**Background**

Many golfers like to walk the course but not to carry or push a bag. They want an electric golf trolley that takes one bag and follows them by itself. It should also obey a hand remote, and help when it is pushed by hand. It will be sold as a premium product: reliability on the course comes first, but cost still counts.

**Goals**

- Carry one golf bag of up to 30 kg; bags differ in girth.
- Follow a walker at up to 8 km/h, whether the golfer is ahead or behind.
- With a full bag, climb a 25 % grass slope, stand across it without tipping, and stay parked on it with the power off.
- Cover 36 holes on one charge.
- Fold without tools into a boot space of 750 x 650 x 520 mm. Small parts may be taken off by hand.
- Hand height of about 0.95 m, adjustable over at least 80 mm.
- Roll freely by hand when the battery is flat. The driven wheels come off without tools for cleaning.
- Charge a phone by USB-C.
- Stop and hold if a control cable fails.

**Constraints**

- 5,000 a year.
- At most 20 kg with battery and 630 mm wide.
- The golfer lifts the front over kerbs by pressing down on the handle, with 135 N on each grip under a full bag.
- Used in rain and hosed down afterwards; protection to IP45.
- 240 W rated drive power at 21.6 V nominal, to suit the chargers already in the range.
- The remote is a separate project and can carry whatever the trolley needs.
- The maker builds small leisure vehicles. Assembly is by hand at benches with ordinary tools, and each tool must pay for itself at this volume.

## Design

**What the slope asks**

I start with the weight. A 30 kg bag on a 17.4 kg trolley is 47.4 kg, or 465 N. A 25 % slope is 14°, so it pulls back with 465 x 0.243 = 113 N. I allow 8 % of the weight for soft grass, another 36 N. With 280 mm wheels, 149 N x 0.14 m is 21 N m, or 10.4 N m on each of two driven wheels.

For layout I assume that the loaded centre of mass lies 230 mm ahead of the rear axle and 450 mm up. One front caster would be cheaper, but the trolley would then tip sideways at about 17°, only 3° beyond the slope. Two casters, 228 mm apart, raise that to about 23°. Each caster tyre sweeps about 112 mm round its kingpin, so the two just pass each other.

Two rear wheels with a motor each steer by their difference in speed. A steered front axle would need its own actuator and linkage, and would turn less tightly. Behind hangs a small anti-tip wheel. It lands at 16° of pitch, so it stays clear at the foot of the rated slope.

Hub motors are tempting, but each would have to make the full 10.4 N m itself at 171 rpm, and its cable would need a plug at a wheel that comes off. I put geared motors inboard instead. A 120 W motor at 3400 rpm gives 0.34 N m. Two spur stages, 12:60 and 14:56, make 20:1. Less 5 % in the gears, that is 6.4 N m rated and 12.8 N m peak at each wheel. The wheel turns at about 170 rpm, which is 9 km/h.

Spur gears run backwards, so each motor has a spring-applied brake of 0.7 N m. Together they hold 0.7 x 20 x 2 = 28 N m without current; the slope asks 113 x 0.14 = 16 N m.

The wheel hangs outside its bearings. With the front lifted, each rear wheel carries (465 + 270) / 2 = 368 N. On bearings 101 mm apart that puts about 750 N on the outer 6002, against a static rating near 2.8 kN. The 15 mm shaft is weakest at the hole for its drive pin: 368 N x 79 mm on about 144 mm³ is 200 MPa. Hardened 420 stainless yields above 1,000 MPa and resists rust under a wheel that is pulled off wet; fatigue at the hole's edge, at about 400 MPa, is to be tested.

The pin drives a slot in the hub, and a sprung plate in a shaft groove keeps the wheel on. A second groove, 9 mm further out, holds the wheel clear of the pin, so that a flat trolley rolls freely.

**Getting 1.1 m of trolley into a boot**

From the back of the rear wheels to the front forks is about 800 mm, and so is the reach from the foot of the mast to the grips. Neither fits 750 mm. The nose therefore folds under by 115°, and the mast folds at its foot and again at its head.

Clamp levers would need adjusting as they wear. I use 8 mm cross pins that drop into notches with a 5° flank, so that wear is taken up. One red grip between the legs lifts both mast pins by 9.5 mm; a lever on the spine draws the nose pin.

Pressing the grips at the handle's lowest setting puts 270 N x 420 mm = 113 N m on the lower fold, and the leaning bag adds about 44. The pin sits 26 mm from the pivot, so it carries 157 / 0.026 = 6.0 kN. That is 60 MPa in double shear, where a hardened pin bears over 500, and about 70 MPa on the 5.3 mm cheeks of the cast knuckles. The legs are 32 x 20 x 2 box section in 6063-T6, with about 60 MPa at their screw holes, or 145 at the holes' edges; the alloy yields at 170.

Nylon discs brake each released fold with 5 N m. That holds the handle, whose weight gives 3.6. It only slows the whole mast when it is low, so a hand must guide it. If that hand slips, fingers can be crushed.

At the top, a pawl and notched quadrant set the handle's tilt. Three notches put the hands at 0.88, 0.94 and 0.99 m; the fourth lays the handle along its tube for folding. Under 270 N the tube sees about 55 MPa.

**One casting in the middle**

Everything meets at the rear axle: both gearboxes, the mast's foot, the spine and the anti-tip arm. A welded frame would need its bearing seats machined after welding. One A380 die casting carries all of them, bored and faced from both sides, and a gear cover with its axle tube bolts to each side. The spine is a 40 x 30 x 2 extrusion over a spigot on the casting. With the front lifted it sees about 40 MPa where it leaves the spigot.

At 5,000 a year, mouldings and die castings should repay their tools, which is still to be costed, and sawn extrusions need almost none. The nose, forks, cradle and handle are PA6-GF30 for stiffness. The housings are PC-ABS, the battery case its V0 grade. Wheels are PP-GF30, because the tyre's TPE fuses to it. Mouldings have about 1° of draft, and windows lean 3.5° where the mould halves shut on each other, which saves slides.

The bag stands on the nose and leans on a cradle at the mast's head. Four padded arms swing to suit its girth, and elastic cords hold it.

**Finding the golfer, and stopping**

Satellite position is too coarse at a few paces, and a camera loses its owner in a group or in rain. Ultra-wideband ranging gives distance and bearing. One board looks ahead from the front crossbar and one looks back from the housing.

The battery is twelve 21700 cells, six pairs in series: 21.6 V and 10 Ah, 216 Wh. It plugs down into a drained bay and is held by two sprung bolts.

The main board lies under the bay, with short leads to the motors. One harness, plugged at both ends, runs up the left leg and under the handle tube, with a slack loop at each hinge. It feeds the display, keys, triggers and USB-C outlet. Its run line holds a latch on the main board. If the harness breaks, or the power key is pressed to stop, the bridges go off and the brakes close. There is no separate emergency button.

With its nose downhill the trolley is held by its rear tyres alone. The casters touch 583 mm ahead of the axle, 353 mm beyond the assumed centre of mass. On a 25 % slope the rear tyres would need a friction of 0.6; on 10 % they need 583 x 0.10 / (353 - 450 x 0.10) = 0.19. The controller therefore reads the slope from an accelerometer beside its gyro. Whether the trolley follows or obeys the remote, it is brought to a halt where its nose points down by more than 10 %. Stopping takes more grip than holding: from 8 km/h within 3 m it adds 0.08 of the weight, and without help from the grass's drag the tyres then need 583 x 0.18 / (353 - 450 x 0.18) = 0.39. That limit and the stopping distance are to be tested on wet grass.

I do not try to make the big housing airtight. Cells, gearboxes and connectors are sealed, the boards are varnished, and the housing drains. The drains are slots 0.8 mm wide, 9 mm long in the housing and 4 mm in the handle; round holes of the same area would be 3 and 2 mm across and let a 1 mm wire in. For the same reason a flange on each trigger covers the 1.3 mm that its end needs to swing, and the housing leaves only 0.9 mm beside the spine.

**Bench order and service**

The drive units are built in the gear covers and screwed to the casting. Spine, lower housing with its board, and upper housing follow; then nose, spine cover, casters, mast, handle, anti-tip arm, wheels and battery. Wheels, battery and anti-tip arm come off by hand. The hinge pivots push out for service.

**Against the brief**

- Bag of 30 kg: static strength met in legs, pins and spine by the stresses above; fatigue, the castings and mouldings are to be tested. Which girths the arms' 27° and 23° of swing suit is to be worked out.
- Speed: met at 21.6 V, 9 km/h; on a nearly flat battery, at 18 V, missed at rated torque, with 9 x 18 / 21.6 = 7.5 km/h, and to be tested on the level, which asks less torque. Following ahead and behind: to be tested. Down slopes of more than 10 % it is missed, because the controller does not let the trolley drive itself where its rear tyres may slip; there the golfer has to walk it down by hand, and this stays open until the casters brake by themselves.
- Hand remote and help when pushed: provided for by the antennas and triggers, to be tested.
- Climbing 25 %: 10.4 N m lies under the peak but over the rated torque, so it is met only for short climbs. Longer ones need other motors. Motor heat and grip on wet grass are to be tested; the rear tyres need a friction of 149 / 360 = 0.41, or else a deeper tread.
- Parking on the slope: brake torque met, 28 against 16 N m. Grip is missed on wet grass and to be tested on dry: with the nose downhill and the casters touching 583 mm ahead of the axle, the rear tyres carry only (451 x 353 - 113 x 450) / 583 = 186 N by my assumed centre of mass. They need a friction of 113 / 186, about 0.6, more than wet grass gives.
- Standing across it: about 23° by estimate, or 21° with the casters turned inward; to be tested.
- 36 holes: missed on soft ground, doubtful on firm and to be tested. Over 16 km of firm fairway at 5 % drag the wheels need 103 Wh, which is 148 Wh at 70 % efficiency. The brake coils take 14 W for 3.2 hours, another 45 Wh. That leaves little of 216 Wh, and soft ground will use it up: at 8 % drag it takes 236 + 45 = 281 Wh.
- Boot space: met, 660 x 565 x 460 mm in 750 x 650 x 520 with the anti-tip arm pulled out.
- Hand height: met, 104 mm of adjustment in use against 80.
- Rolling when flat, and wheels off by hand: met.
- USB-C outlet: provided. Stop on a broken cable: provided for the harness by the latch, to be tested. For the antennas' and Hall sensors' leads the controller must do it, which is to be worked out. With the nose down a wet 25 % slope the hold is missed, because only the rear wheels are braked.
- Width and mass: met, 565 of 630 mm and 17.4 of 20 kg.
- 135 N a grip: static strength met in legs, tube, pins and spine; the moulded handle and the pawl are to be tested. By my assumed centre of mass, lifting the front takes 465 N x 230 mm = 107 N m. At the lowest setting the grips give the same 107 N m, with nothing to spare on a guess, so it isn't shown there; they give only 270 N x 385 mm = 104 N m at the middle one and 270 N x 357 mm = 96 N m at the highest, so it is missed at both.
- IP45: water jets are to be tested, and so is whether the narrow drains run freely. The first digit is missed. A 1 mm wire is stopped by 0.8 mm at the drains, 0.9 mm beside the spine and, with the triggers released, 0.9 mm behind their outer ends. It still passes the cover under the front antenna, where a 3.8 mm slot stays open ahead of the lead, and the triggers' rounded inner corners, which leave about 1.05 mm. The moulded parts are to be tested with the wire.
- 240 W at 21.6 V: met with two 120 W motors.
- 5,000 a year with bench assembly: the processes suit it, except the cell cover's ultrasonic weld, which a supplier must make or a screwed seal replace. Cost: not costed; quotes must show that each tool pays for itself.

**Next**

None of this is in the model that follows yet, and all six hold up its release:

1. Give each caster a foot-set parking brake that stays within its tyre's sweep: with four wheels held, the slope needs a friction of only 0.25, to be tested on wet grass. No foot sets it when a cable breaks or the trolley follows downhill, so work out a sprung one that the latch closes.
2. Squeeze the lower fold's discs harder, until they hold the mast at every angle; the torque has to be worked out.
3. Lengthen the handle until the grips reach well over 107 / 0.27 = 396 mm behind the axle at every setting, as the caster brakes and added cells make the front heavier. Work out the pawl and both mast folds again.
4. Fit eighteen cells, 324 Wh, in a longer battery case and bay, not a taller one, as the mast folds down close above it. Test them over 36 holes on soft ground, since the 324 - 281 = 43 Wh to spare must also feed the boards and a phone.
5. Close the slot in the front antenna's cover round its lead with a rubber grommet, and round the triggers' inner corners by 1 mm instead of 2, which leaves about 0.7 mm there. Test both with a 1 mm wire.
6. Choose the motors again with their maker, for 8 km/h at 18 V and for 10.4 N m at each wheel throughout the longest climb. The rated 240 W allows 240 x 0.95 / 149 = 1.5 m/s there, about 5.5 km/h.

design.py (build123d, millimetres) builds the pieces and their assembly, and ends with product, the parts list, where each made piece names the folder of its shop programs. Its other words: bodies: what moves as one, the first standing still; joins: how the copies of a body hold; joints: a tree, each at 0 in the pose drawn; stops: copies that meet at the end of a range; loops: pins that close a linkage; couples: gears, screws, belts and cables; followers: pushed along until they touch; rolls: how it runs on the floor; springs: their two ends; cables: drawn only; order: each copy with the way it comes from, and how far; show: about six seconds of the product at work; along: threaded on before the wire is fixed; carries: the load of its use; yearly: how many are made in a year; spec: the ratings, loads, sizes and flows of such a product; drives: what moves each axis; tools: tool points with their payload. Part 1 of 5:

FILE: design.py
"""Folding follow-me golf trolley. The origin lies on the ground under the rear axle; it drives toward -x, so its left is -y."""

import math
from functools import cache

from build123d import *


DRAFT = 1  # mouldings
RIB_DRAFT = 0.6
CAST_DRAFT = 1.5  # die castings
STOCK = 0.4  # on cast faces that are machined
SHUT_OFF = 3.5  # on the sides of notches and windows, where a mould's halves shut on each other
FILLET, RIB_FILLET, FINE_FILLET = 1.5, 1.2, 0.8  # inside corners of mouldings: half of a 3 mm wall, of a shell or rib, and of a thin rib
EDGE_BREAK = 0.3  # milled on cut edges that a hand meets
LEAD_IN = 0.6  # at the mouths of seats and sockets
SIDES = (1, -1)  # right, left
TAP_DRILLS = {4: 3.3, 5: 4.2, 6: 5, 10: 8.5}

AXLE_Z = 140
FIRST_STAGE = dict(module=1, pinion=12, wheel=60, shift=0.35)
SECOND_STAGE = dict(module=1.25, pinion=14, wheel=56, shift=0.25)
BACKLASH = 0.06  # off each wheel's teeth
MID_X = -SECOND_STAGE["module"] * (SECOND_STAGE["pinion"] + SECOND_STAGE["wheel"]) / 2
MOTOR_X = MID_X - FIRST_STAGE["module"] * (FIRST_STAGE["pinion"] + FIRST_STAGE["wheel"]) / 2
CASE_HALF = [(39, 39, 36), (-45, 39, 60), (-110, 29, 8)]  # room round the gears
CASE_WALL = 4
CASE_FACE = 20  # half the carrier's thickness, also at the mast lug
CASE_WEB = 1.75
COVER_FACE = CASE_FACE  # metal on metal, with liquid sealant
COVER_EAR = 8
COVER_TOP = 40  # the motor stands on it
COVER_FLOOR = 36.5
GUSSETS, GUSSET_THICK, GUSSET_END = [(0, 41), *((s * a, r) for s in SIDES for a, r in ((45, 42), (90, 41), (125, 50)))], 3.4, 88  # round the axle tube: angle and reach
CASE_SCREWS = [(x, s * y) for x, y in ((34, 34), (-22, 47), (-92, 40.5)) for s in SIDES]
CASE_DOWELS = [(-72, s * 42) for s in SIDES]
CASE_TAP, DOWEL_DEEP = 14, 6.5
FIXTURE_HOLES = [(-96, 0), (18, 0), (-19, 66)]  # in the web: the carrier is screwed down by them for machining
MOTOR_D, MOTOR_LENGTH, MOTOR_FLANGE, MOTOR_PILOT = 58, 37, 5, 22  # 60 mm square flange
BRAKE_D, BRAKE_LENGTH = 48, 14  # on the motor's tail
MOTOR_SCREWS = [(MOTOR_X + a * 24.75, b * 24.75) for a in SIDES for b in SIDES]  # 70 mm pitch circle
MID_BEARINGS, MID_BORE, MID_FLOAT = (2, 32), 15.99, 0.3  # 688 in M7; the outer one locates the shaft, and drops into the warmed cover with it
PINION_SPAN = (8, 23)
MIDDLE_GEAR_WIDTH = 8
MID_SEAT_D, MID_JOURNALS = 10, (7.99, 8.005)  # the journals are g6 and k5
OUTPUT_GEAR_SPAN = (8.5, 22.5)
AXLE_BEARINGS, AXLE_BORE = (32, 133), 31.98  # 6002 in N7; the cover is warmed to take them
AXLE_TUBE_D, AXLE_TUBE_END = 42, 152
SEAL_AT = AXLE_TUBE_END - 7  # flush with the tube's end
SHAFT_D, SHAFT_SPAN, SHAFT_BAR = 15, (5.5, 230), 17  # the bar stands as a shoulder between the bearings
SHAFT_SEAT, SHAFT_END_D = SHAFT_D + 0.005, SHAFT_D - 0.03  # k5 under the bearings, f7 where they slide on
OUTPUT_BORE, OUTPUT_HUB = SHAFT_D, [(12.5, OUTPUT_GEAR_SPAN[1]), (12.5, AXLE_BEARINGS[0] - 1.5), (10, AXLE_BEARINGS[0])]
TUBE_WAIST = (AXLE_BEARINGS[0] + 9 + AXLE_BEARINGS[1]) / 2  # where its two cores meet
CIRCLIP_GROOVE_D, CIRCLIP_GROOVE = 14.3, 1.1  # DIN 471 15 x 1
CIRCLIP_GROOVES = (OUTPUT_GEAR_SPAN[0] - CIRCLIP_GROOVE, AXLE_BEARINGS[1] + 9)
OUTPUT_KEY = dict(width=5, length=20, at=20, deep=3, hub=2.3, slot=5.05)  # DIN 6885
MIDDLE_KEY = dict(width=3, length=8, at=27.4, deep=1.8, hub=1.4, slot=3.04)  # DIN 6885
SPIGOT_END, SPIGOT_PLAY = -171, 0.2  # a side, as on the tangs in the legs; the box sections are precision extrusions to EN 12020-2
BEAM_BOLTS = (-133, -163)
LUG_COLLAR = (-63.4, 16, 191.5, 196)  # x and z of the band that the housing seals on
TAIL_D, TAIL_END, TAIL_DEEP, TAIL_BORE, TAIL_BUTTON = 30, 122, 46, 22.25, 114  # socket for the anti-tip arm
TAIL_DISH, TAIL_DISH_FLOOR = 16, 12.2  # a fingertip's room round the button

# ---- Rear wheel. Sizes along the axle count from the hub's inner face
HUB_Y = 160
WHEEL_D, TREAD_D, RIM_D = 280, 274.5, 266
TYRE_SPAN = (44, 122.5)
TREAD_RIBS, TREAD_RIB = 40, 5.5
WHEEL_KEYS, CASTER_KEYS, RIM_KEY, RIM_KEY_HIGH = 16, 12, 2.8, 1.6  # ribs on the rims that key the tyres
WHEEL_MID = sum(TYRE_SPAN) / 2
WHEEL_WALL = 3.5
HUB_D, HUB_SLEEVE_D, HUB_BORE = 65, 23, 15.15
SPOKES = 5
SPOKE_WIDTH = (14, 30)  # at the hub's face and at the middle of the rim
SPOKE_CREST = [(28, 4), (100, 47), (134, 58)]
DRIVE_PIN_AT, DRIVE_PIN_LENGTH = 4.5, 36
LATCH_AT, LATCH_THICK, LATCH_WIDTH = 36, 2, 21
LATCH_GROOVE_D, FREE_RUN = 12, 9  # a second groove holds the wheel off its pin
LATCH_GROOVES = [HUB_Y + LATCH_AT - 0.1 + k * FREE_RUN for k in (0, 1)]
LATCH_HOLE, LATCH_TRAVEL, LATCH_SCREW_R, KEEPER_BOSS, KEEPER_SPACER = 16.2, 2, 21, 32.5, 6
BUTTON_R, BUTTON_HIGH, BUTTON_SPAN, BUTTON_WIDTH = 34.6, 8, (24, 49), 23
BUTTON_SPRING_AT = 43.5

# ---- Housing
HOUSING_WALL = 3
HOUSING_HALF = [(104, 66), (30.5, 152.5), (-34, 152.5), (-95, 85)]
HOUSING_TOP_HALF = [(72, 62), (28, 108), (-52, 108), (-76, 78)]
WEDGE_HALF = [(-60, 99), (-212, 84), (-271, 52)]
WEDGE_TOP_HALF = [(-61, 64), (-214, 60), (-270, 51)]
HOUSING_SHOULDER, HOUSING_TOP, DECK = 172, 220, 195
HOUSING_CHINE, HOUSING_BOTTOM, BOTTOM_INSET = 110, 84, 16
HINGE_WELL, HINGE_WELL_FLOOR = (-46, 5, 101), 208
LUG_TROUGH, LUG_SEAL, SEAL_GRIP = (-70, 21, 25.5), 2, 0.3  # drains the hinge well onto the deck; the seal's wall as squeezed, and its squeeze
BAY, BAY_FLOOR, BAY_DRAFT, BAY_DRAIN = (-265.5, -124.5, 45), 158.3, 2.5, 8
REAR_DIMPLE, REAR_DIMPLE_D = (95, 27), 8
HOUSING_SCREWS = [(x, s * y, z) for x, y, z in ((-200, 70, 166), (-126, 75, 168), (-31, 130, 174), (29, 130, 174), (87, 36, 174)) for s in SIDES]
MAIN_BOARD, MAIN_BOARD_AT = (100, 118), (-170, 0, 96)
MAIN_BOARD_HOLES = [(a * 45, b * 54) for a in SIDES for b in SIDES]
UWB_BOARD, UWB_COVER, UWB_COVER_THICK = (70, 30), (20, 97), 2  # one looks ahead from the crossbar, one behind from the housing
UWB_X, UWB_SCREW_Y, UWB_TOWER, UWB_ROOM = {"front": -636, "rear": 58}, 40.7, 19, 30.5
BOARD = 1.6
# Sockets: x and y on their board, and how high their mouths stand on it
BATTERY_SOCKET, HARNESS_SOCKET, MOTOR_SOCKET, HALL_SOCKET, BRAKE_SOCKET = (-38, 44, 10.2), (-30, -46, 7), (28, 44, 16), (8, 54, 5.8), (-6, 54, 5.8)
UWB_SOCKETS = {"front": (-44, -26, 5.8), "rear": (50, 22, 2.5)}
UWB_INLET, CONSOLE_INLET, TRIGGER_SOCKET = (23, -2, 2.1), (9, -55, 2.1), (-6, 55, 2.1)
PLUG_AT, PLUG_SCREW_PITCH, PLUG_SEAL, PLUG_SEAL_SEAT = (-97, 42), 34, 3, 2  # battery connector, and the foam ring round it
HARNESS_EXIT, PANEL_HOLE, PANEL_BACK, PANEL_NECK, PLUG_LENGTH = (32, -35), 10.2, 8, 7, 28  # M8 connectors in M10 panel mounts
CLIP_HOLE, CLIP_PANEL, CLIP_HIGH = 4.8, 2, 4  # push-in cable clips
LEAD_D, LEAD_Y, KEEL_CLIP, BEAM_CLIP = 3.6, -24, (-553, 177), -335  # the front UWB board's lead
HOUSING_DRAINS, TONGUE_HIGH = [(-242, 0), (-226, 0), (-104, 0), (70, 0), (0, 118), (0, -118)], 2.5
REBATE_FILLET = 0.6  # clears the tongue
DRAIN_WIDE = 0.8  # keeps a 1 mm wire out

# ---- Spine and battery
BEAM_WIDTH, BEAM_HIGH, BEAM_WALL, BEAM_SPAN = 40, 30, 2, (-478, -120)
SHELL = 2.5
# x, half width, height of the shoulder, half width of the crown, height of the crown
SPINE_ROWS = [(-464.5, 31, 192, 27, 198), (-316, 40, 217, 36, 226), (-292, 61, 209, 36, 230), (-272, 62.5, 212, 36, 232)]
SPINE_HEM = 127
SPINE_BLISTER = [(-412, 20), (-412, 34), (-396, 39), (-376, 39), (-362, 32), (-362, 20)]
BLISTER_TOP = 172
SPINE_SCREWS, SPINE_ACCESS, SPINE_BOSSES = (-372, -310), 13, (210, 221)  # and how high their bosses are cored
SPINE_DIMPLES = [(-456, s * 16.5) for s in SIDES]
BATTERY_SPAN, BATTERY_HALF_WIDTHS = (-271, -66), (62.5, 65)
BATTERY_JOINT, BATTERY_SHOULDER, BATTERY_TOP, BATTERY_CROWN = 198, 212, 232, 36
BATTERY_SCREWS = [(x, s * y) for x, y in ((-258, 52), (-170, 52), (-78, 56.5)) for s in SIDES]
CELL_COVER_HALF, CELL_COVER_WALL, WELD_STEP = [(-69.5, 50.5, 3), (-120, 50.5), (-126, 46.2), (-266.5, 46.2, 7)], 2, 1
SCUPPERS = (-215, -125)  # in the lid's rim
CELL_D, CELL_LENGTH, CELL_PITCH = 21, 70, 21.6  # 21700
SADDLE_HALF = [(-131.5, 19), (-119, 29), (-110, 70), (-226, 70), (-217, 29), (-193.5, 19)]
SADDLE_PANEL, PANEL_RISE = [(-122, 1), (-116, 31), (-221, 31), (-216, 1)], 2.2  # x, and down the shoulder
SADDLE_THICK = 1.6
FINGER_WELLS, WELL_HALF, WELL_FLOOR = ((-255, -199), (-121, -58)), 19, 218  # the rear one runs out at the end
BOLT_TOP, BOLT_THICK, BOLT_WIDTH, BOLT_TRAVEL = 215.3, 4, 18, 4.5
BATTERY_BOLTS = {"front": (-1, -233, -276), "rear": (1, -88, -60)}  # way that it shoots, thumb piece, tip
THUMB_PIECE = [(7.5, 0), (7.5, 3, 1), (3.5, 7, 5), (3.5, 15, 4), (7.5, 18.3, 1), (7.5, 21.7, 2.2), (-7.5, 21.7, 4), (-7.5, 0)]  # a finger lifts the battery by its lip
BOLT_RAMP = (4.2, 8.2)  # lead-in: along the bolt, and down
BOLT_TAIL, BOLT_SPRING, BOLT_SPRING_DROP = 38, 16, 1.7

# ---- Front fold, carrier and casters
NOSE_X, NOSE_FOLD, NOSE_PIVOT_D, NOSE_PIVOT_SEAT = -441, 115, 10, 9.97
CHEEK_R, CHEEK_INNER, CHEEK_THICK, CHEEK_RECESS = 27, 20.4, 18, 3.6
STOP_D = 12
STOP_DROP = (BEAM_HIGH + STOP_D) / 2
STOP_BOLT = (-STOP_DROP / math.tan(math.radians(90 - NOSE_FOLD / 2)), -STOP_DROP)  # meets the beam at both ends of the fold
CHEEK_BOLTS = [(-84, 30), (-62, 6)]
NOSE_PIN_X, NOSE_LATCH_TRAVEL = NOSE_X + 23.2, 8.5  # locked
NOSE_PIN_HALF, NOSE_PIN_NECK, NOSE_PIN_NECK_D = 34, (20.1, 23.5), 6.4
LEVER_X, LEVER_Z, LEVER_AXLE = NOSE_PIN_X + NOSE_LATCH_TRAVEL / 2, 18.1, 6  # the red release is a lever; its axle lies over the beam's middle
LEVER_TAB, LEVER_TAB_Y = [(-5, 0), (13, 0), (12, 56, 3), (1, 56, 3)], (-29, -22.4)  # 2.8 to 1 on the pin
NOSE_SPRING_X, NOSE_SPRING_HOLE, NOSE_SPRING_TOP = -429, 11.5, 26  # it stands in the beam
SADDLE_SCREWS, SADDLE_FLANGE = [(LEVER_X + 11.5, s * 12) for s in SIDES], 3.5
SPINE_SCOOP, SCOOP_FLOOR, SCOOP_SLOT = [(-442, -42), (-431, -21.5, 5), (-383, -21.5, 5), (-360, -42)], 194, (-425, -388)  # a thumb's room round the release
CARRIER_HALF = [(-465, 30), (-473, 51), (-582, 50, 24), (-606, 76, 30), (-624, 137, 10), (-648, 137, 12)]
CARRIER_BASE, CARRIER_WALL = 184, 3.5
CARRIER_PROFILE = [(-660, 218), (-589, 218), (-513, 197), (-455, 197)]
CARRIER_SLOT, CARRIER_BEVEL = (-605, -546, 24), 3
CROSSBAR_RIBS = (48, 82)
HEEL_FOOT_HALF = [(-465.2, 29.8), (-473.2, 50.8), (-533, 50.8), (-523, 24, 60)]
HEEL_TOP_HALF = [(-466.2, 29.3), (-473.9, 50), (-487, 50), (-477, 24, 60)]
HEEL_TOP = 240
HEEL_WINDOW = (-487.5, 13, 40)
LOWER_PIVOT, LOWER_LEDGE = (-478, 60.5), 205
SWIVEL_X, SWIVEL_Y, TRAIL = -619, 114, 36  # each tyre sweeps a radius of 112, so the two pass each other
KINGPIN_LUG, KINGPIN_LUG_TOP = 25, 216.5  # it stands a little out of the crossbar's rear edge
CASTER_D, CASTER_WIDTH, CASTER_RIM_D, CASTER_HUB = 152, 61, 138, 50
SOCKET_D, SOCKET_LENGTH, SOCKET_SEAT, SOCKET_TAP = 16, 26, 15.95, 16  # for the kingpin; the crests of its knurl stand 0.3 higher
SWIVEL_BORE, CASTER_BORE = 25.95, 21.95  # 6000 and 608
CASTER_GROOVES = (-19, -9.5, 0, 9.5, 19)
FORK_HALF = [(23, 27), (31, 36.5), (66, 36.5), (66, 53), (31, 55), (-6, 55), (-37, 27)]
FORK_OVER = [(-50, 182), (23, 182), (31, 154), (64, 92.5)]
FORK_UNDER = [(-50, 158), (-33.5, 158), (-6, 138), (17, 100), (24, 66), (36, 62), (48, 66), (64.7, 82)]
FORK_GAP, FORK_ARCH, FORK_TOP, FORK_WALL = 78, 154, 182, 3.2
FORK_SEAT, FORK_RECESS = 43.2, [(28.2, 82.7, 1.5), (28.2, 68, 3), (36, 65.3, 3), (46.2, 68.7, 3), (58.8, 80.7, 0.8), (58.8, 82.7, 0.8)]  # takes the axle bolt's head, or holds its nut

# ---- Cradle arms, each about its pivot: outline of the foot and of the top
ARM_WALL, PAD_THICK = 2.8, 2.5
LOWER_ARM = dict(
    high=34, swing=27,
    foot=[(-34, -9.3), (1.64, -9.3, 9.3), (9.5, -6.44), (9, 5, 6), (-11, 31, 60), (-48, 55, 40), (-70, 63), (-77, 45), (-47, 22, 70)],
    top=[(-10, -8.9), (1.57, -8.9, 8.9), (9.1, -6.15), (8.6, 4.8, 5.6), (-11.3, 30.6, 60), (-48.2, 54.5, 40), (-69.8, 62.4), (-73, 52), (-28, 25, 70)],
    pad=[(-44, 2), (-20, 14), (-27, 25), (-50, 40), (-66, 30)],
    ribs=[(-36, 10, 10), (-39, 16, 16), (-43, 21, 22), (-47, 26, 28)],
    cord=((-66, 48, 17), 200, 11))
UPPER_ARM = dict(
    high=32, swing=23,
    foot=[(-12.4, -25.55), (7.74, -5.42, 9.3), (11.1, 1.8), (1, 12, 7), (-25, 43, 90), (-47, 61), (-76, 50), (-50, 10, 120), (-37, -27)],
    top=[(-12.5, -25.1), (7.4, -5.2, 8.9), (10.6, 1.7), (0.7, 11.7, 6.6), (-25.3, 42.6, 90), (-47, 60.4), (-58, 56.1), (-29, 17, 120), (-21, -25.5)],
    pad=[(-46, -25), (-21, -22.5), (-29, 17), (-57, 52), (-82, 43)],
    ribs=[(-33, -17, 0), (-37, -3, 0), (-43, 11, 0), (-50, 24, 0), (-59, 36, 0)],
    cord=((-59, 56.2, 9), 115, 13.5))
CORD_D, STRAP_D = 4.5, 4
CORD_CLIP_AT, CORD_BARREL_AT, CORD_HOOK_AT, CORD_LOOP = 46, 83, 87, 117
STRAP_REACH = 34

# ---- Mast
FOLD_X, FOLD_Z, MAST_LEAN, MAST_LENGTH = -22, 242, 6.5, 452
LOWER_FOLD, UPPER_FOLD = 85, 130
BARREL_R = 30
DISC_THICK, DISC_PEGS, DISC_PEG_D, DISC_PEG_GRIP = 1, [(0, s * 18) for s in SIDES], 4, 0.14  # two friction discs, squeezed by 450 N, brake each fold with 5 N m; the handle's weight gives 3.6
KNUCKLE_Y, KNUCKLE_THICK, KNUCKLE_CHEEK, KNUCKLE_NECK, KNUCKLE_END = CASE_FACE + DISC_THICK, 26.5, 5.3, 44, 92
RING_THICK, UPPER_CAP, LOWER_CAP, CAP_SEAT, DISC_SPRING = 9.5, 14, 38, 10.8, 0.85
LEG_DEEP, LEG_WIDE, LEG_WALL = 32, 20, 2
LEG_Y = KNUCKLE_Y + KNUCKLE_CHEEK - SPIGOT_PLAY - LEG_WALL + LEG_WIDE / 2
LEG_SCREWS = (56, 80)
LEG_CLIPS = (140, MAST_LENGTH - 140)
PIVOT_D, BUSH_D, BUSH_LENGTH = 8, 10, 12
LOCK_PIN_D, LOCK_PIN_LENGTH, LOCK_TRAVEL = 8, 90, 9.5
LOCK_RADII = (26, 23)  # of the locked pins, about the lower and the upper pivot
LOCK_PINS = (LOCK_RADII[0], MAST_LENGTH - LOCK_RADII[1])
PIN_SLOT, CAST_SLOT = LOCK_PIN_D + 0.05, 7  # milled, and as cast
WEDGE, NOTCH_SPARE, NOTCH_CORNER = 5, 1.2, 3  # a notch's sloping flank, and how much deeper a pin may sink on it as they wear
BAR_WIDTH, BAR_THICK, BAR_Y = 14, 2, 31.5
GRIP_AT, BRACE_AT, PEG_PITCH, PEG_D = 112, 160, 12, 6
CRADLE_HALF = [(-31, 40), (-34, 47), (-52, 84), (-59, 81.3), (-87, 53.3), (-93, 24)]
CRADLE_TAB = [(-50, 70), (-48, 101, 7), (-62, 109, 7), (-70, 94), (-83, 91, 6), (-86, 74, 5), (-74, 58)]
CRADLE_TROUGH, CRADLE_EYE = (-96, -35, 23), (-67, -42, 16)
CRADLE_WINDOW = [(-39, 35, 3), (-45, 56, 3), (-57, 72, 2), (-63, 58, 3), (-63, 35, 3)]
CRADLE_BASE, CRADLE_TOP, UPPER_PIVOT, UPPER_LEDGE = -40, 0, (-71.5, 82), -30

# ---- Handle tube and console
TUBE_D, TUBE_WALL, TUBE_RISE, TUBE_REACH = 35, 2, 44.5, 253
TUBE_SEAT = TUBE_D + 0.25
HANDLE_SOCKET, CONSOLE_SOCKET = (40, 29.5, 72), (44, 24, 56)  # outside, floor, mouth
HANDLE_SOCKET_SCREWS, CONSOLE_SOCKET_SCREWS = (46, 62), (33, 47)
TUBE_CLIPS = (110, 165)
CONSOLE_R, CONSOLE_HALF, LUG_LENGTH, LUG_SEAT, LUG_PILOT = 21, 22, 46, 22.3, 16
CONSOLE_SPRING = 0.9  # as fitted: two disc springs, 1.1 high when free, squeeze the friction washers that brake the released console
CONSOLE_RISE = 10
CONSOLE_STEP = (TUBE_RISE - CONSOLE_RISE) / 2  # from notch to notch; in the last one the handle lies along its tube, for folding
CONSOLE_RANGE = (-CONSOLE_STEP - 1, 2 * CONSOLE_STEP + 1)
QUADRANT_R, QUADRANT_ROOT, QUADRANT_HALF, QUADRANT_NOTCH, QUADRANT_FLANK = 28, 23.4, 16, 3.4, 8
PAWL_TOOTH, PAWL_REACH, PAWL_SWING, PAWL_PIN, PAWL_PIN_LENGTH = -29, 24, 12.5, 6, 70  # its tooth's bearing; its pin lies on the tangent there
PAWL_TAIL, PAWL_TAIL_TOP, PAWL_SPRING_AT = 63, 8.8, 48
LUG_SCREWS, LUG_SCREW_Z, LUG_SHELF = (12, 66), 22, 76
CONSOLE_SCREW, DRIVER_HOLE = (16, 31.5), 8  # it holds the shells shut ahead of the lens, and is driven through the lug
HORN_SCREWS, HORN_ROOT = [(58, 80), (115, 76), (188, 86)], (75, 78)
HORN_RIBS = [[HORN_ROOT, (93, 96), HORN_SCREWS[1], (134, 58), (160, 96), (184, 64)],
             [(44, 81), HORN_SCREWS[0], HORN_ROOT, (97, 55), HORN_SCREWS[1], (134, 96), (162, 61), HORN_SCREWS[2]]]  # two zigzags keep each horn from twisting
HANDLE_DRAINS = [(u, v) for u in (7, 57) for v in (-19, 0, 19)] + [(168, s * 92) for s in SIDES]
HANDLE_HALF = [(97, 55), (184, 63.5), (211.5, 97), (210.5, 199), (180.6, 201), (158, 97.5), (54, 96), (41, 91), (13, 66), (7, 56), (-18, 28)]
HANDLE_TOP_HALF = [(92, 59), (180, 68), (203, 98), (203, 196), (184, 197.5), (162, 93.5), (55, 92), (43.5, 88), (17, 64), (11, 54), (-13, 26)]
HANDLE_HIGH, HANDLE_SHOULDER = 15, 9
HANDLE_NOSE = [(-30, 4), (11, 9.5), (17, 16)]  # it slopes away in front of the bezel
HORN_FACET = [(67, 57, 15), (52, 99, 15), (31, 80, 10.5)]  # where each horn leaves the bezel
GRIP_ZONE = [(150, 98), (159, 98), (220, 129.4), (220, 210), (150, 210)]
GRIP_WALL, GRIP_RIB_PITCH, GRIP_PEG = 2.5, 3, 0.8
HANDLE_SCREWS = [(u, s * v) for u, v in (CONSOLE_SCREW, *HORN_SCREWS, (194, 172)) for s in SIDES]
LENS_HALF, LENS_SEAT, LENS_THICK = [(61.5, 54, 2), (34.5, 72, 2), (24, 60, 2)], 11, 2
KEY_DECK, KEY_U, KEY_SIZE = 9, 81, 11
KEYS, PORT_V, PORT_LENGTH, KEY_PANEL = (37.5, 14, -3.5), -31.5, 24, (16, 100)
DIGIT_AT, SEGMENT, SEGMENT_PITCH = (39.3, -17), 2.4, (7.5, 5.7)
GAUGES = [(32.5, 10.8, 4, 5, 4), (54, 0, 5, 4, 7)]  # charge and level: middle, number of bars, and their size
LAMP_WALL, REFLECTOR, REFLECTOR_TOP, REFLECTOR_PEGS, FILM = 1.2, (28.2, 57.5, -27, 27), 10.6, [(43, -3), (43, 21)], 0.25
DISPLAY_BOARD, DISPLAY_BOARD_AT = (68, 112), (57, 0, -2)
DISPLAY_BOARD_HOLES = [(a, b * 50) for a in (-29, 24) for b in SIDES] + [(13, 4)]
TRIGGER_FACE, TRIGGER_BACK, TRIGGER_SPAN, TRIGGER_HALF, TRIGGER_PLAY = 156.5, 173.5, (99.5, 131), 5, 1.3
TRIGGER_PIVOT, TRUNNION, TRIGGER_SWING, TRIGGER_FLANGE = (TRIGGER_BACK - 2, 102.5), 3, 7, 108  # it presses the plunger 1.7
TRIGGER_COLLAR = [(157.6, 98.5), (164.2, 135, 1), (168, 135), (160, 98.5)]
SWITCH_FREE, SWITCH_TRAVEL, SWITCH_PLUNGER, SWITCH_PITCH = 7.2, 2.1, 2.8, 13  # sealed ultra-subminiature switch; it trips at 0.8 +-0.2
SWITCH_AT, TRIGGER_SPRING_V, TRIGGER_SPRING_SEAT = (TRIGGER_BACK + SWITCH_FREE, 113.7), 126, 180
SWITCH_THICK, SWITCH_TABS, SWITCH_TAB_END = 5.3, (-4.1, 0, 4.1), 5.6  # common, make, break
CONSOLE_ENTRY, ENTRY_DROP = (78, -8), 6

TIP_TUBE_D, TIP_TUBE_WALL, TIP_BEND_X, TIP_BEND_R, TIP_BEND, TIP_LEG = 22, 2, 123, 44, 40, 23  # it lands at 16 degrees of pitch, past the rated 25 % slope
TIP_WHEEL_D, TIP_HUB, TIP_AXLE, TIP_FORK_HALF, TIP_CHEEK, TIP_SOCKET, TIP_SLEEVE = 70, 28, 42, 24, 18.4, 22, 28.8


# ---- Outlines. A corner is (x, y), or (x, y, radius) if it is rounded


def both_sides(half):
    return [*half, *((p[0], -p[1], *p[2:]) for p in reversed(half))]


def flipped(points, side):
    return [(p[0], side * p[1], *p[2:]) for p in points]


def oblong(x0, x1, y0, y1, radius=0):
    return [(x0, y0, radius), (x1, y0, radius), (x1, y1, radius), (x0, y1, radius)]


def polar(r, angle, about=(0, 0)):
    return about[0] + r * math.cos(math.radians(angle)), about[1] + r * math.sin(math.radians(angle))


def swung(points, angle, about=(0, 0)):
    """The points turned about the origin, which then moves to about."""
    return [(*polar(p[1], angle + 90, polar(p[0], angle, about)), *p[2:]) for p in points]


def strip(a, b, width, round_ends=False):
    over = width / 2 * round_ends
    angle = math.degrees(math.atan2(b[1] - a[1], b[0] - a[0]))
    return swung(oblong(-over, math.dist(a, b) + over, -width / 2, width / 2, over), angle, a)


def corners(points):
    """Each corner with its radius and the directions in and out of it."""
    spots = [Vector(p[0], p[1]) for p in points]
    return [(p, points[k][2] if len(points[k]) > 2 else 0, (p - spots[k - 1]).normalized(), (spots[(k + 1) % len(spots)] - p).normalized())
            for k, p in enumerate(spots)]


def inset(points, by):
    hand = math.copysign(1, sum(a[0] * b[1] - b[0] * a[1] for a, b in zip(points, [*points[1:], points[0]])))
    moved = []
    for p, radius, a, b in corners(points):
        q = p + Vector(-a.Y - b.Y, a.X + b.X) * (hand * by / (1 + a.dot(b)))
        moved.append((q.X, q.Y, radius and max(radius - by * hand * math.copysign(1, a.cross(b).Z), 0.3)))
    return moved


def outline(points, z=0, plane=Plane.XY):
    bends = []
    for p, radius, a, b in corners(points):
        half = math.radians(a.get_angle(b)) / 2
        crest = p + (b - a).normalized() * (radius / math.cos(half) - radius) if radius else None
        bends.append((p - a * (radius * math.tan(half)), crest, p + b * (radius * math.tan(half))))
    edges = []
    for (start, crest, end), (onward, _, _) in zip(bends, [*bends[1:], bends[0]]):
        if crest is not None:
            edges.append(Edge.make_three_point_arc(start, crest, end))
        if (onward - end).length > 1e-5:
            edges.append(Edge.make_line(end, onward))
    return Face(Wire(edges)).moved(plane.offset(z).location)


# ---- Features. Each is added to, or cut from, the part that is being built


def slope(angle):
    return math.tan(math.radians(angle))


def lofted(*levels, plane=Plane.XY):
    """The solid through outlines (z, points)."""
    return Solid.make_loft([outline(points, z, plane).outer_wire() for z, points in levels], ruled=True)


def prism(points, z0, z1, draft=DRAFT, plane=Plane.XY):
    """It has its size at z0 and narrows toward z1."""
    if draft:
        return lofted((z0, points), (z1, inset(points, abs(z1 - z0) * slope(draft))), plane=plane)
    return Solid.extrude(outline(points, z0, plane), plane.z_dir * (z1 - z0))


def peg(at, d, z0, z1, draft=DRAFT, plane=Plane.XY):
    foot = Plane(plane.from_local_coords((at[0], at[1], z0)), plane.x_dir, plane.z_dir * (z1 - z0))
    high = abs(z1 - z0)
    return Solid.make_cone(d / 2, d / 2 - high * slope(draft), high, foot) if draft else Solid.make_cylinder(d / 2, high, foot)


def pad(points, z0, z1, draft=DRAFT, plane=Plane.XY, mode=Mode.ADD):
    add([prism(p, z0, z1, draft, plane) for p in (points if isinstance(points[0], list) else [points])], mode=mode)


def pocket(points, z0, z1, draft=DRAFT, plane=Plane.XY):
    pad(points, z0, z1, draft, plane, Mode.SUBTRACT)


def boss(places, d, z0, z1, draft=DRAFT, plane=Plane.XY, mode=Mode.ADD):
    add([peg(at, d, z0, z1, draft, plane) for at in places], mode=mode)


def hole(places, d, z0, z1, draft=0, plane=Plane.XY):
    boss(places, d, z0, z1, draft, plane, Mode.SUBTRACT)


def drilled(places, d, z0, z1, plane=Plane.XY):
    """A blind hole that ends in the drill's point."""
    hole(places, d, z0, z1, plane=plane)
    point = Plane(plane.origin, plane.x_dir, plane.z_dir * (z1 - z0))
    add([Solid.make_cone(d / 2, 0, d / 2 / slope(59), Plane(plane.from_local_coords((*at, z1)), point.x_dir, point.z_dir)) for at in places], mode=Mode.SUBTRACT)


def lead_in(places, d, mouth, inward, plane=Plane.XY):
    """Chamfers the mouth of a hole that is cored a little under d."""
    hole(places, d + 2 * LEAD_IN, mouth, mouth + inward * 3 * LEAD_IN, 30, plane)


def drains(places, long, z0, z1):
    """Narrow slots along y."""
    reach = (long - DRAIN_WIDE) / 2
    pocket([strip((x, y - reach), (x, y + reach), DRAIN_WIDE, True) for x, y in places], z0, z1, RIB_DRAFT)


def turned(profile, mode=Mode.ADD):
    """Revolves a profile of (radius, z) about z."""
    revolve(outline(profile, plane=Plane.XZ), Axis.Z, mode=mode)


def across(profile, half, mode=Mode.ADD):
    """Extrudes a profile of (x, z) to both sides of y = 0."""
    extrude(outline(profile, plane=Plane.XZ), half, both=True, mode=mode)


def creases(shape, hand, least=60):
    """The edges at which its faces turn by more than least degrees: outward if hand is 1, into a corner if it is -1."""
    sides = {}
    for face in shape.faces():
        for edge in face.edges():
            sides.setdefault(edge, []).append((face.normal_at(edge @ 0.5), edge % 0.5))
    pairs = [(edge, *both) for edge, both in sides.items() if len(both) == 2]
    return [edge for edge, (a, along), (b, _) in pairs if a.get_angle(b) > least and hand * a.cross(b).dot(along) > 0]


def inside_corners(piece):
    return creases(piece.part, -1, 45)


def room_corners(room, z0, z1, least=60):
    """Of a room that is cut from a piece, between two heights; they become the piece's inside corners."""
    return [edge for edge in creases(room.part, 1, least) if z0 + 0.01 < (edge @ 0.5).Z < z1 - 0.01]


def eased(rooms, radius, mouth):
    """Rooms with their edges rounded, but for those of their open sides at z = mouth."""
    return [room.fillet(radius, [edge for edge in creases(room, 1, 40) if abs((edge @ 0.5).Z - mouth) > 0.01]) for room in rooms]


def feet(piece, places, d):
    """The inside corners round bosses of about this diameter."""
    return [edge for edge in inside_corners(piece) if any(math.dist(tuple(edge @ 0.5)[:2], at[:2]) < 0.75 * d for at in places)]


def dished(wells, radius, way=-1):
    """Wells with a fillet round their floors, which lie toward way along z."""
    return [well.fillet(radius, max(well.faces(), key=lambda face: way * face.center().Z).edges()) for well in wells]


def rooted(ribs, floor, way, radius):
    """Ribs and bosses on a patch of their wall, which lies toward way from z = floor, with fillets at their roots and crossings."""
    box = Compound(ribs).bounding_box()
    with BuildPart() as patch:
        pad(inset(oblong(box.min.X, box.max.X, box.min.Y, box.max.Y), -2 * radius), floor, floor + way * 6, 0)
        add(ribs)
        fillet(inside_corners(patch), radius)
    return patch.part


def round_z(shape, count, first=0):
    return [shape.rotate(Axis.Z, first + 360 * k / count) for k in range(count)]


def tip_d(stage, which):
    return stage["module"] * (stage[which] + 2 + 2 * tooth_shift(stage, which))


def tooth_shift(stage, which):
    return stage["shift"] if which == "pinion" else -stage["shift"]


def gear_outline(stage, which, z):
    """Involute teeth of 20 degrees, the first one on +x."""
    m, teeth, shift, angle = stage["module"], stage[which], tooth_shift(stage, which), math.radians(20)
    pitch = m * teeth / 2
    base, tip, root = pitch * math.cos(angle), tip_d(stage, which) / 2, pitch - m * (1.25 - shift)
    half = (m * (math.pi / 2 + 2 * shift * math.tan(angle)) - BACKLASH) / (2 * pitch) + math.tan(angle) - angle
    foot = max(base, root + 0.3 * m)
    radii = [foot + (tip - foot) * k / 4 for k in range(5)]
    flank = [(r, math.degrees(half - math.tan(math.acos(base / r)) + math.acos(base / r))) for r in radii]
    heel = flank[0][1] + math.degrees(0.12 * m / root)
    edges = []
    for mid in (360 * k / teeth for k in range(teeth)):
        up, down = ([(*polar(r, mid + s * a), z) for r, a in flank] for s in (-1, 1))
        before, after, onward = ((*polar(root, mid + a), z) for a in (-heel, heel, 360 / teeth - heel))
        edges += [Edge.make_line(before, up[0]), Edge.make_spline(up), Edge.make_three_point_arc(up[-1], (*polar(tip, mid), z), down[-1]),
                  Edge.make_spline(down[::-1]), Edge.make_line(down[0], after), Edge.make_line(after, onward)]
    return Face(Wire(edges))


def cord_along(path, d):
    sweep(Face(Wire.make_circle(d / 2, Plane(path @ 0, z_dir=path % 0))), path)


def notches(angles, span, wide, about=(0, 0)):
    """Radial slots with round ends."""
    return [strip(polar(span[0], a, about), polar(span[1], a, about), wide, True) for a in angles]


def wedge_notches(angles, seat, mouth, about=(0, 0), slack=0):
    """For a lock pin that comes from radius mouth to radius seat, at both ends of a fold. The flank toward the other notch slopes, and wedges the pin."""
    r, out, hand = LOCK_PIN_D / 2, math.copysign(1, mouth - seat), math.copysign(1, angles[1] - angles[0])
    ends = (seat - out * (r + NOTCH_SPARE), mouth + out * r)
    notch = [(x, -r - slack, NOTCH_CORNER) for x in ends] + [(x, r / math.cos(math.radians(WEDGE)) + (x - seat) * out * slope(WEDGE), NOTCH_CORNER) for x in ends[::-1]]
    return [swung(flipped(notch, s * hand), angle, about) for s, angle in zip(SIDES, angles)]


def rim_keys(count, r, mid, half):
    """Ribs along a rim; they thin toward both its edges."""
    key = lambda by: oblong(r - 2, r + RIM_KEY_HIGH - by, by - RIM_KEY / 2, RIM_KEY / 2 - by)
    return round_z(lofted((mid - half, key(half * slope(RIB_DRAFT))), (mid, key(0)), (mid + half, key(half * slope(RIB_DRAFT)))), count, 180 / count)


O = [(0, 0)]


# ---- Drive

CASE = both_sides(CASE_HALF)
LUG = (FOLD_X, FOLD_Z - AXLE_Z)
LUG_NOTCHES = (90 - MAST_LEAN, 90 - MAST_LEAN + LOWER_FOLD)
LUG_NOTCH_SPAN = (LOCK_RADII[0] - NOTCH_SPARE, 48)
LUG_WEDGES = wedge_notches(LUG_NOTCHES, LOCK_RADII[0], LUG_NOTCH_SPAN[1], LUG)


def case_ears(d):
    """An ear for each screw and dowel, run into the case's wall."""
    return [strip(at, polar(6.5, math.degrees(math.atan2(-at[1], -max(at[0], 0))), at), d, True) for at in CASE_SCREWS + CASE_DOWELS]


def lug_neck():
    """The web under the mast lug, with a stop horn beside each notch and a ledge for the battery's bolt."""
    rear = swung([(12, -29), (40, -11), (40, -2), (5, -2)], LUG_NOTCHES[0], LUG)
    front = swung([(5, 2), (40, 2), (40, 11)], LUG_NOTCHES[1], LUG)
    ledge = BOLT_TOP + 0.2 - AXLE_Z
    return [(17, 34), *rear, *front, (front[-1][0], ledge), (-54, ledge), (-54, 34)]


def bore_core(d, mouth, floor, draft):
    """Along x, with stock for boring to d, and the lead-in."""
    return peg((0, 0), d - 0.7, mouth, floor, draft, Plane.YZ) + peg((0, 0), d + 2 * LEAD_IN, mouth, mouth - 4 * LEAD_IN, 30, Plane.YZ)


def tail_core():
    return bore_core(TAIL_BORE, TAIL_END, 44.5, DRAFT)


@cache
def drive_carrier_casting():
    face, neck = CASE_FACE + STOCK, lug_neck()
    cored = notches(LUG_NOTCHES, LUG_NOTCH_SPAN, CAST_SLOT, LUG)
    high, wide, root = BEAM_HIGH / 2 - BEAM_WALL - SPIGOT_PLAY, BEAM_WIDTH / 2 - BEAM_WALL - SPIGOT_PLAY, CASE_HALF[-1][0] - CASE_WALL
    spigot = both_sides([(root + 2, high + 3.5), (root, high + 3.5), (BEAM_SPAN[1], high, 8), (SPIGOT_END + 3, high), (SPIGOT_END, high - 1, 1)])
    collar = oblong(*LUG_COLLAR[:2], LUG_COLLAR[2] - AXLE_Z, LUG_COLLAR[3] - AXLE_Z)
    with BuildPart() as casting:
        pad([inset(CASE, -CASE_WALL - 0.5), neck], 0, face, CAST_DRAFT)
        boss([LUG], 2 * BARREL_R, 0, face, CAST_DRAFT)
        pad(spigot, 0, wide, CAST_DRAFT)
        across([(SPIGOT_END - 3, wide - 2), (SPIGOT_END + 3, wide), (SPIGOT_END - 3, wide)], high, Mode.SUBTRACT)  # lead-in
        with BuildPart(mode=Mode.SUBTRACT):  # lightening pockets
            pad([(-49.5, 43.2, 3), (11.5, 43.2, 3), (5, 100), (-49.5, 100)], face, CASE_WEB, 2)
            boss([LUG], 2 * BARREL_R - 8, face, CASE_WEB, 2)
            pad(oblong(-59, -40, 81, 100, 2), face, CASE_WEB, 2)
            pad([oblong(BEAM_BOLTS[1] - 1, BEAM_BOLTS[0] - 3, -9, 9, 1), oblong(BEAM_BOLTS[0] + 3, root - 2, -9, 9, 1)], face, CASE_WEB, 2)
            pad(swung([(14, -23.5), (35.5, -9.4, 1.8), (14, -9.4)], LUG_NOTCHES[0], LUG), face, CASE_WEB, 2)
            hole([LUG], BUSH_D + 9, 0, face + 1, 2)
            hole([(x, 0) for x in BEAM_BOLTS], 12, 0, face + 1, 2)
            pocket([inset(notch, -5.4) for notch in cored], 0, face + 1, 2)
        pad([*case_ears(7), collar, strip(CASE_SCREWS[2], (CASE_SCREWS[2][0], collar[0][1] + 2), 5)], 0, face, CAST_DRAFT)
        boss(CASE_SCREWS + CASE_DOWELS, 9, 0, face, DRAFT)
        pocket(cored, 0, face, -DRAFT)
        pocket(CASE, face, CASE_WEB, 2)
        pad([flipped([(root + 2, high - 5.8), (-87, 34), (-104, 31.5), (root + 2, 25)], s) for s in SIDES], 0, wide, CAST_DRAFT)  # the spigot's flanges run on into the case's walls
        pocket([flipped([(-109.5, 16, 1.8), (-96, 30.5, 1.8), (-109.5, 28.5, 7.5)], s) for s in SIDES], wide, CASE_WEB, 2)
        boss([(MID_X, 0)], 24, 0, MID_BEARINGS[0] + 5, 2)
        hole([(MID_X, 0)], 15.3, MID_BEARINGS[0] + 5, MID_BEARINGS[0] + 0.2, 2)
        hole([(MID_X, 0)], 13.6, MID_BEARINGS[0] + 0.2, MID_BEARINGS[0] - 0.5, 2)
        lead_in([(MID_X, 0)], MID_BORE, MID_BEARINGS[0] + 5, -1)
        hole([LUG], BUSH_D - 0.8, face, 0, 2)
        lead_in([LUG], BUSH_D + STOCK, face, -1)
        hole([(x, 0) for x in BEAM_BOLTS], 6.2, face, 0, 2)
        hole(CASE_SCREWS + CASE_DOWELS, 3, face, face - 7, 2)
        hole(FIXTURE_HOLES, 6.4, 0, CASE_WEB, -3)
        mirror(about=Plane.XY)
        boss(O, TAIL_D, 40.5, TAIL_END, 0, Plane.YZ)
        add(tail_core(), mode=Mode.SUBTRACT)
    return casting.part


def make_drive_carrier():
    with BuildPart() as carrier:
        add(drive_carrier_casting())
        for s in SIDES:
            pocket(oblong(-200, 130, -70, 160), s * CASE_FACE, s * (CASE_FACE + 1), 0)
            hole([(MID_X, 0)], MID_BORE, s * MID_BEARINGS[0], s * CASE_FACE)
            hole(CASE_SCREWS, 4, s * CASE_FACE, s * (CASE_FACE - CASE_TAP))
            drilled(CASE_SCREWS, 3.3, s * CASE_FACE, s * (CASE_FACE - CASE_TAP - 3))
            hole(CASE_DOWELS, 4, s * CASE_FACE, s * (CASE_FACE - DOWEL_DEEP))
            drilled(CASE_DOWELS, 3.8, s * CASE_FACE, s * (CASE_FACE - DOWEL_DEEP - 1))
        hole([LUG], BUSH_D, -CASE_FACE, CASE_FACE)
        pocket(LUG_WEDGES, -CASE_FACE, CASE_FACE, 0)
        hole([(x, 0) for x in BEAM_BOLTS], 6.6, -CASE_FACE, CASE_FACE)
        drilled(O, TAIL_BORE, TAIL_END, TAIL_END - TAIL_DEEP, Plane.YZ)
        hole([(TAIL_BUTTON, 0)], 6.2, 0, CASE_FACE)
        pocket(strip((TAIL_BUTTON, 0), (TAIL_END + TAIL_DISH, 0), TAIL_DISH, True), TAIL_DISH_FLOOR, CASE_FACE, 0)
    return carrier.part

@cache
def gear_cover_casting():
    face, seat = COVER_FACE - STOCK, AXLE_BEARINGS[0]
    with BuildPart() as casting:
        pad(inset(CASE, -CASE_WALL), face, COVER_TOP, CAST_DRAFT)
        pad(case_ears(9.4), face, COVER_FACE + COVER_EAR, CAST_DRAFT)
        with BuildPart(mode=Mode.SUBTRACT):
            pad(CASE, face, COVER_FLOOR, 2)
            hole(O, 40, COVER_FLOOR, seat, 2)
            hole([(MID_X, 0)], 23, COVER_FLOOR, seat, 2)
            hole(MOTOR_SCREWS, 10, COVER_FLOOR, seat, 2)
        boss(O, AXLE_TUBE_D, COVER_TOP, AXLE_TUBE_END, DRAFT)
        boss(O, AXLE_TUBE_D + 4, COVER_TOP, COVER_TOP + 4, 30)
        for angle, reach in GUSSETS:
            foot, tip = oblong(17, reach, -GUSSET_THICK / 2, GUSSET_THICK / 2), oblong(17, 19.5, 0.6 - GUSSET_THICK / 2, GUSSET_THICK / 2 - 0.6)
            add(lofted((COVER_TOP, swung(foot, angle)), (GUSSET_END, swung(tip, angle))))
        for mouth, shoulder in ((seat, seat + 8.8), (AXLE_TUBE_END, AXLE_BEARINGS[1] + 0.2)):
            lead_in(O, AXLE_BORE, mouth, math.copysign(1, shoulder - mouth))
            hole(O, 31.4, mouth, shoulder, CAST_DRAFT)
            hole(O, 29.6, shoulder, TUBE_WAIST, DRAFT)
        hole([(MID_X, 0)], 15.3, seat, seat + 4.8, 2)
        hole([(MID_X, 0)], 13.6, seat + 4.8, seat + 5.5, 2)
        lead_in([(MID_X, 0)], MID_BORE, seat, 1)
        hole([(MOTOR_X, 0)], MOTOR_PILOT - 0.7, COVER_TOP, COVER_FLOOR, 2)
        lead_in([(MOTOR_X, 0)], MOTOR_PILOT, COVER_TOP, -1)
    return casting.part


def make_gear_cover():
    with BuildPart() as cover:
        add(gear_cover_casting())
        pocket(oblong(-130, 60, -60, 60), COVER_FACE, COVER_FACE - 1, 0)
        hole(O, AXLE_BORE, AXLE_BEARINGS[0], AXLE_BEARINGS[0] + 9)
        hole(O, AXLE_BORE, AXLE_BEARINGS[1], AXLE_TUBE_END)
        hole([(MID_X, 0)], MID_BORE, MID_BEARINGS[1], MID_BEARINGS[1] + 5)
        hole([(MOTOR_X, 0)], MOTOR_PILOT, COVER_FLOOR, COVER_TOP)
        hole(MOTOR_SCREWS, 4, AXLE_BEARINGS[0], COVER_TOP)
        hole(CASE_SCREWS, 4.5, COVER_FACE, COVER_FACE + COVER_EAR)
        hole(CASE_DOWELS, 4.02, COVER_FACE, COVER_FACE + COVER_EAR)
    return cover.part


def keyway(key, shaft_d):
    ends = [(0, key["at"] + s * (key["length"] - key["width"]) / 2) for s in SIDES]
    pocket(strip(*ends, key["width"], True), shaft_d / 2 - key["deep"], shaft_d, 0, Plane.YZ)


def keyed_bore(key, d, z0, z1):
    hole(O, d, z0, z1)
    pocket(oblong(0, d / 2 + key["hub"], -key["slot"] / 2, key["slot"] / 2), z0, z1, 0)


def pinion_profile():
    """Radius and z, from the inner journal to the outer."""
    (a, b), (t0, t1), tip, seat = MID_BEARINGS, PINION_SPAN, tip_d(SECOND_STAGE, "pinion") / 2, MID_SEAT_D / 2 + 0.01
    (inner, outer), shoulder = (d / 2 for d in MID_JOURNALS), a + 5 + MID_FLOAT
    return [(3.6, a), (inner, a + 0.4), (inner, shoulder), (seat, shoulder), (seat, t0), (tip, t0), (tip, t1), (seat, t1),
            (seat, b - 0.4), (seat - 0.3, b), (outer, b), (outer, b + 4.6), (3.6, b + 5)]


def make_pinion_shaft():
    profile = [(r, z) for r, z in pinion_profile() if r < MID_SEAT_D]
    with BuildPart() as shaft:
        turned([(0, profile[0][1]), *profile, (0, profile[-1][1])])
        extrude(gear_outline(SECOND_STAGE, "pinion", PINION_SPAN[0]), PINION_SPAN[1] - PINION_SPAN[0], dir=(0, 0, 1))
        keyway(MIDDLE_KEY, MID_SEAT_D)
    return shaft.part


def make_middle_gear():
    with BuildPart() as gear:
        extrude(gear_outline(FIRST_STAGE, "wheel", PINION_SPAN[1]), MIDDLE_GEAR_WIDTH, dir=(0, 0, 1))
        keyed_bore(MIDDLE_KEY, MID_SEAT_D, PINION_SPAN[1], PINION_SPAN[1] + MIDDLE_GEAR_WIDTH)
    return gear.part


def make_output_gear():
    z0, z1 = OUTPUT_GEAR_SPAN
    with BuildPart() as gear:
        extrude(gear_outline(SECOND_STAGE, "wheel", z0), z1 - z0, dir=(0, 0, 1))
        turned([(0, z1), *OUTPUT_HUB, (0, AXLE_BEARINGS[0])])
        keyed_bore(OUTPUT_KEY, OUTPUT_BORE, z0, AXLE_BEARINGS[0])
    return gear.part


def shaft_grooves():
    """Start, width and diameter."""
    return [(z, CIRCLIP_GROOVE, CIRCLIP_GROOVE_D) for z in CIRCLIP_GROOVES] + [(z, LATCH_THICK + 0.2, LATCH_GROOVE_D) for z in LATCH_GROOVES]


def shaft_profile():
    """Radius and z, from the gear's end to the wheel's."""
    (z0, z1), (inner, outer), (end, seat, bar) = SHAFT_SPAN, AXLE_BEARINGS, (d / 2 for d in (SHAFT_END_D, SHAFT_SEAT, SHAFT_BAR))
    return [(end - 0.5, z0), (end, z0 + 0.5), (end, inner), (seat, inner), (seat, inner + 9), (bar, inner + 9),
            (bar, outer), (seat, outer), (seat, outer + 9), (end, outer + 9), (end, z1 - 4), (end - 2, z1)]


def make_drive_shaft():
    (z0, z1), r = SHAFT_SPAN, SHAFT_D / 2
    with BuildPart() as shaft:
        turned([(0, z0), *shaft_profile(), (0, z1)])
        for z, width, d in shaft_grooves():
            turned(oblong(d / 2, r + 1, z, z + width), Mode.SUBTRACT)
        keyway(OUTPUT_KEY, SHAFT_D)
        hole([(0, HUB_Y + DRIVE_PIN_AT)], 5, -r, r, plane=Plane.YZ)
    return shaft.part


def make_motor():
    top, end = COVER_TOP + MOTOR_FLANGE, COVER_TOP + MOTOR_LENGTH
    with BuildPart() as motor:
        pad(oblong(-30, 30, -30, 30, 5), COVER_TOP, top, 0)
        turned([(0, COVER_TOP - 2), (MOTOR_PILOT / 2 - 0.01, COVER_TOP - 2), (MOTOR_PILOT / 2 - 0.01, top), (MOTOR_D / 2, top), (MOTOR_D / 2, end, 3), (0, end)])
        hole(O, 31, top + 4, end - 6)
        hole(O, 10.1, COVER_TOP - 2, end)
        hole([(x - MOTOR_X, y) for x, y in MOTOR_SCREWS], 4.5, COVER_TOP, top)
    return motor.part


def make_motor_rotor():
    top, end = COVER_TOP + MOTOR_FLANGE, COVER_TOP + MOTOR_LENGTH
    with BuildPart() as rotor:
        extrude(gear_outline(FIRST_STAGE, "pinion", PINION_SPAN[1]), MIDDLE_GEAR_WIDTH + 1, dir=(0, 0, 1))
        boss(O, 10, PINION_SPAN[1] + 1, end + BRAKE_LENGTH - 3.1, 0)
        boss(O, 30, top + 4.1, end - 6.1, 0)
    return rotor.part


def make_motor_brake():
    start = COVER_TOP + MOTOR_LENGTH
    with BuildPart() as brake:
        turned([(0, start), (BRAKE_D / 2, start), (BRAKE_D / 2, start + BRAKE_LENGTH, 2), (0, start + BRAKE_LENGTH)])
        hole(O, 10.1, start, start + BRAKE_LENGTH - 3)
    return brake.part


# ---- Rear wheel; the release button lies on +x, between two spokes


def spoke(wall=0):
    """A spoke along +x, or the channel inside it."""
    narrow, wide = (w / 2 - wall for w in SPOKE_WIDTH)
    crest = [(r, z + 1.15 * wall) for r, z in SPOKE_CREST]
    vee = prism([(-narrow, 0), (narrow, 0), (wide, WHEEL_MID), (-wide, WHEEL_MID)], 0, RIM_D / 2 - 2.5, 0, Plane.YZ)
    return vee & prism([*crest, (crest[-1][0], WHEEL_MID), (crest[0][0], WHEEL_MID)], -20, 20, 0, Plane.XZ)


def latch_slot(reach=BUTTON_R):
    """Narrow through the sleeve, wide from there on."""
    half, top = LATCH_WIDTH / 2 + 0.15, LATCH_AT + LATCH_THICK + 0.15
    return (prism(oblong(-half, half, LATCH_AT - 0.15, top), -13, 12.6, -RIB_DRAFT, Plane.YZ)
            + prism(oblong(-half - 0.3, half + 0.3, KEEPER_BOSS, top + 0.3), 12.5, reach, -RIB_DRAFT, Plane.YZ))


def rim_profile():
    (z0, z1), r, lean = (TYRE_SPAN[0] + 2, TYRE_SPAN[1] - 2), RIM_D / 2, 0.4
    return [(r - lean, z0), (r, WHEEL_MID), (r - lean, z1), (r - WHEEL_WALL + lean, z1), (r - WHEEL_WALL - lean, WHEEL_MID), (r - WHEEL_WALL + lean, z0)]


def wheel_keys():
    return rim_keys(WHEEL_KEYS, RIM_D / 2, WHEEL_MID, WHEEL_MID - TYRE_SPAN[0] - 8)


@cache
def wheel_moulding():
    r, first, rim = HUB_D / 2, 180 / SPOKES, rim_profile()
    inner = rim[4][0]
    slot = oblong(-2.7, 2.7, -DRIVE_PIN_LENGTH / 2 - 1.2, DRIVE_PIN_LENGTH / 2 + 1.2, 1)
    with BuildPart() as wheel:
        add(round_z(spoke(), SPOKES, first))
        turned([(0, 0), (r - 4.5, 0), (r - 0.4, 4.5), (r + 0.5, WHEEL_MID), (0, WHEEL_MID)])
        turned([*rim[:2], *rim[4:]])  # the half of the rim that the spokes meet
        fillet(inside_corners(wheel), RIB_FILLET)
        with BuildPart(mode=Mode.SUBTRACT) as channels:
            add(round_z(spoke(WHEEL_WALL), SPOKES, first))
            turned([(r + 1.4, 0), (inner - 0.9, 0), (inner, WHEEL_MID), (r + 0.5, WHEEL_MID)], Mode.INTERSECT)
            fillet(room_corners(channels, 0, WHEEL_MID), RIB_FILLET)
        turned(rim[1:5])
        add(wheel_keys())
        with BuildPart(mode=Mode.SUBTRACT) as core:  # the hub is cored out round its sleeve
            turned([(0, WHEEL_WALL), (r - 6, WHEEL_WALL), (r - 3.5, 6), (r - 2.6, WHEEL_MID), (0, WHEEL_MID)])
            hole(O, HUB_SLEEVE_D + 0.6, 0, WHEEL_MID, RIB_DRAFT)
            pocket([swung(oblong(8, r, -1.7, 1.7), first + 360 * k / SPOKES) for k in range(SPOKES)], 0, WHEEL_MID - 8, RIB_DRAFT)
            fillet(room_corners(core, 0, WHEEL_MID - 8, 45), RIB_FILLET)
            pocket(inset(slot, -3.4), 0, 11.5)
            hole([(LATCH_SCREW_R, 0)], 8.8, 0, KEEPER_BOSS + 1, DRAFT)
        for end in (0, WHEEL_MID):
            hole(O, HUB_BORE - 0.5, end, LATCH_AT + 1, RIB_DRAFT)
        lead_in(O, HUB_BORE, 0, 1)
        pocket(slot, 0, 8)
        add(latch_slot(), mode=Mode.SUBTRACT)
        hole([(LATCH_SCREW_R, 0)], 4.2, 0, KEEPER_BOSS - 8, RIB_DRAFT)
        hole([(LATCH_SCREW_R, 0)], 2.4, KEEPER_BOSS - 8, KEEPER_BOSS + 1)
    return wheel.part


def make_wheel():
    with BuildPart() as wheel:
        add(wheel_moulding())
        hole(O, HUB_BORE, 0, WHEEL_MID)
    return wheel.part


def tyre_blank():
    (z0, z1), r, top = TYRE_SPAN, TREAD_D / 2, WHEEL_D / 2
    crown = lambda r: [(r - 0.8, z0, 3), (r, WHEEL_MID), (r - 0.8, z1, 3)]
    lip = RIM_D / 2 - 2.4
    with BuildPart() as tyre:
        turned([(lip, z0), *crown(r), (lip, z1), (lip - 0.3, WHEEL_MID)])
        rib = lambda half, high: [(r - 2, -half - 0.8), (high, -half + 0.8, 1), (high, half - 0.8, 1), (r - 2, half + 0.8)]
        ends, half = (1.2, 6), TREAD_RIB / 2
        add(round_z(lofted((z0 + ends[0], rib(half - 0.7, r - 0.4)), (z0 + ends[1], rib(half - 0.3, top - 0.5)), (WHEEL_MID, rib(half, top)),
                           (z1 - ends[1], rib(half - 0.3, top - 0.5)), (z1 - ends[0], rib(half - 0.7, r - 0.4))), TREAD_RIBS))
    return tyre.part


def make_tyre():
    with BuildPart() as tyre:
        add(tyre_blank())
        turned(rim_profile(), Mode.SUBTRACT)
        add(wheel_keys(), mode=Mode.SUBTRACT)
    return tyre.part


def make_hub_cap():
    r = HUB_D / 2
    with BuildPart() as cap:
        turned([(0, 5), (r - 4, 5), (r + 0.56, 2), (r + 0.6, 0), (r - 2.2, 0), (r - 2.3, -7), (r - 4.4, -7), (r - 4.8, 1.5), (r - 6, 2.6), (0, 2.6)])
    return cap.part
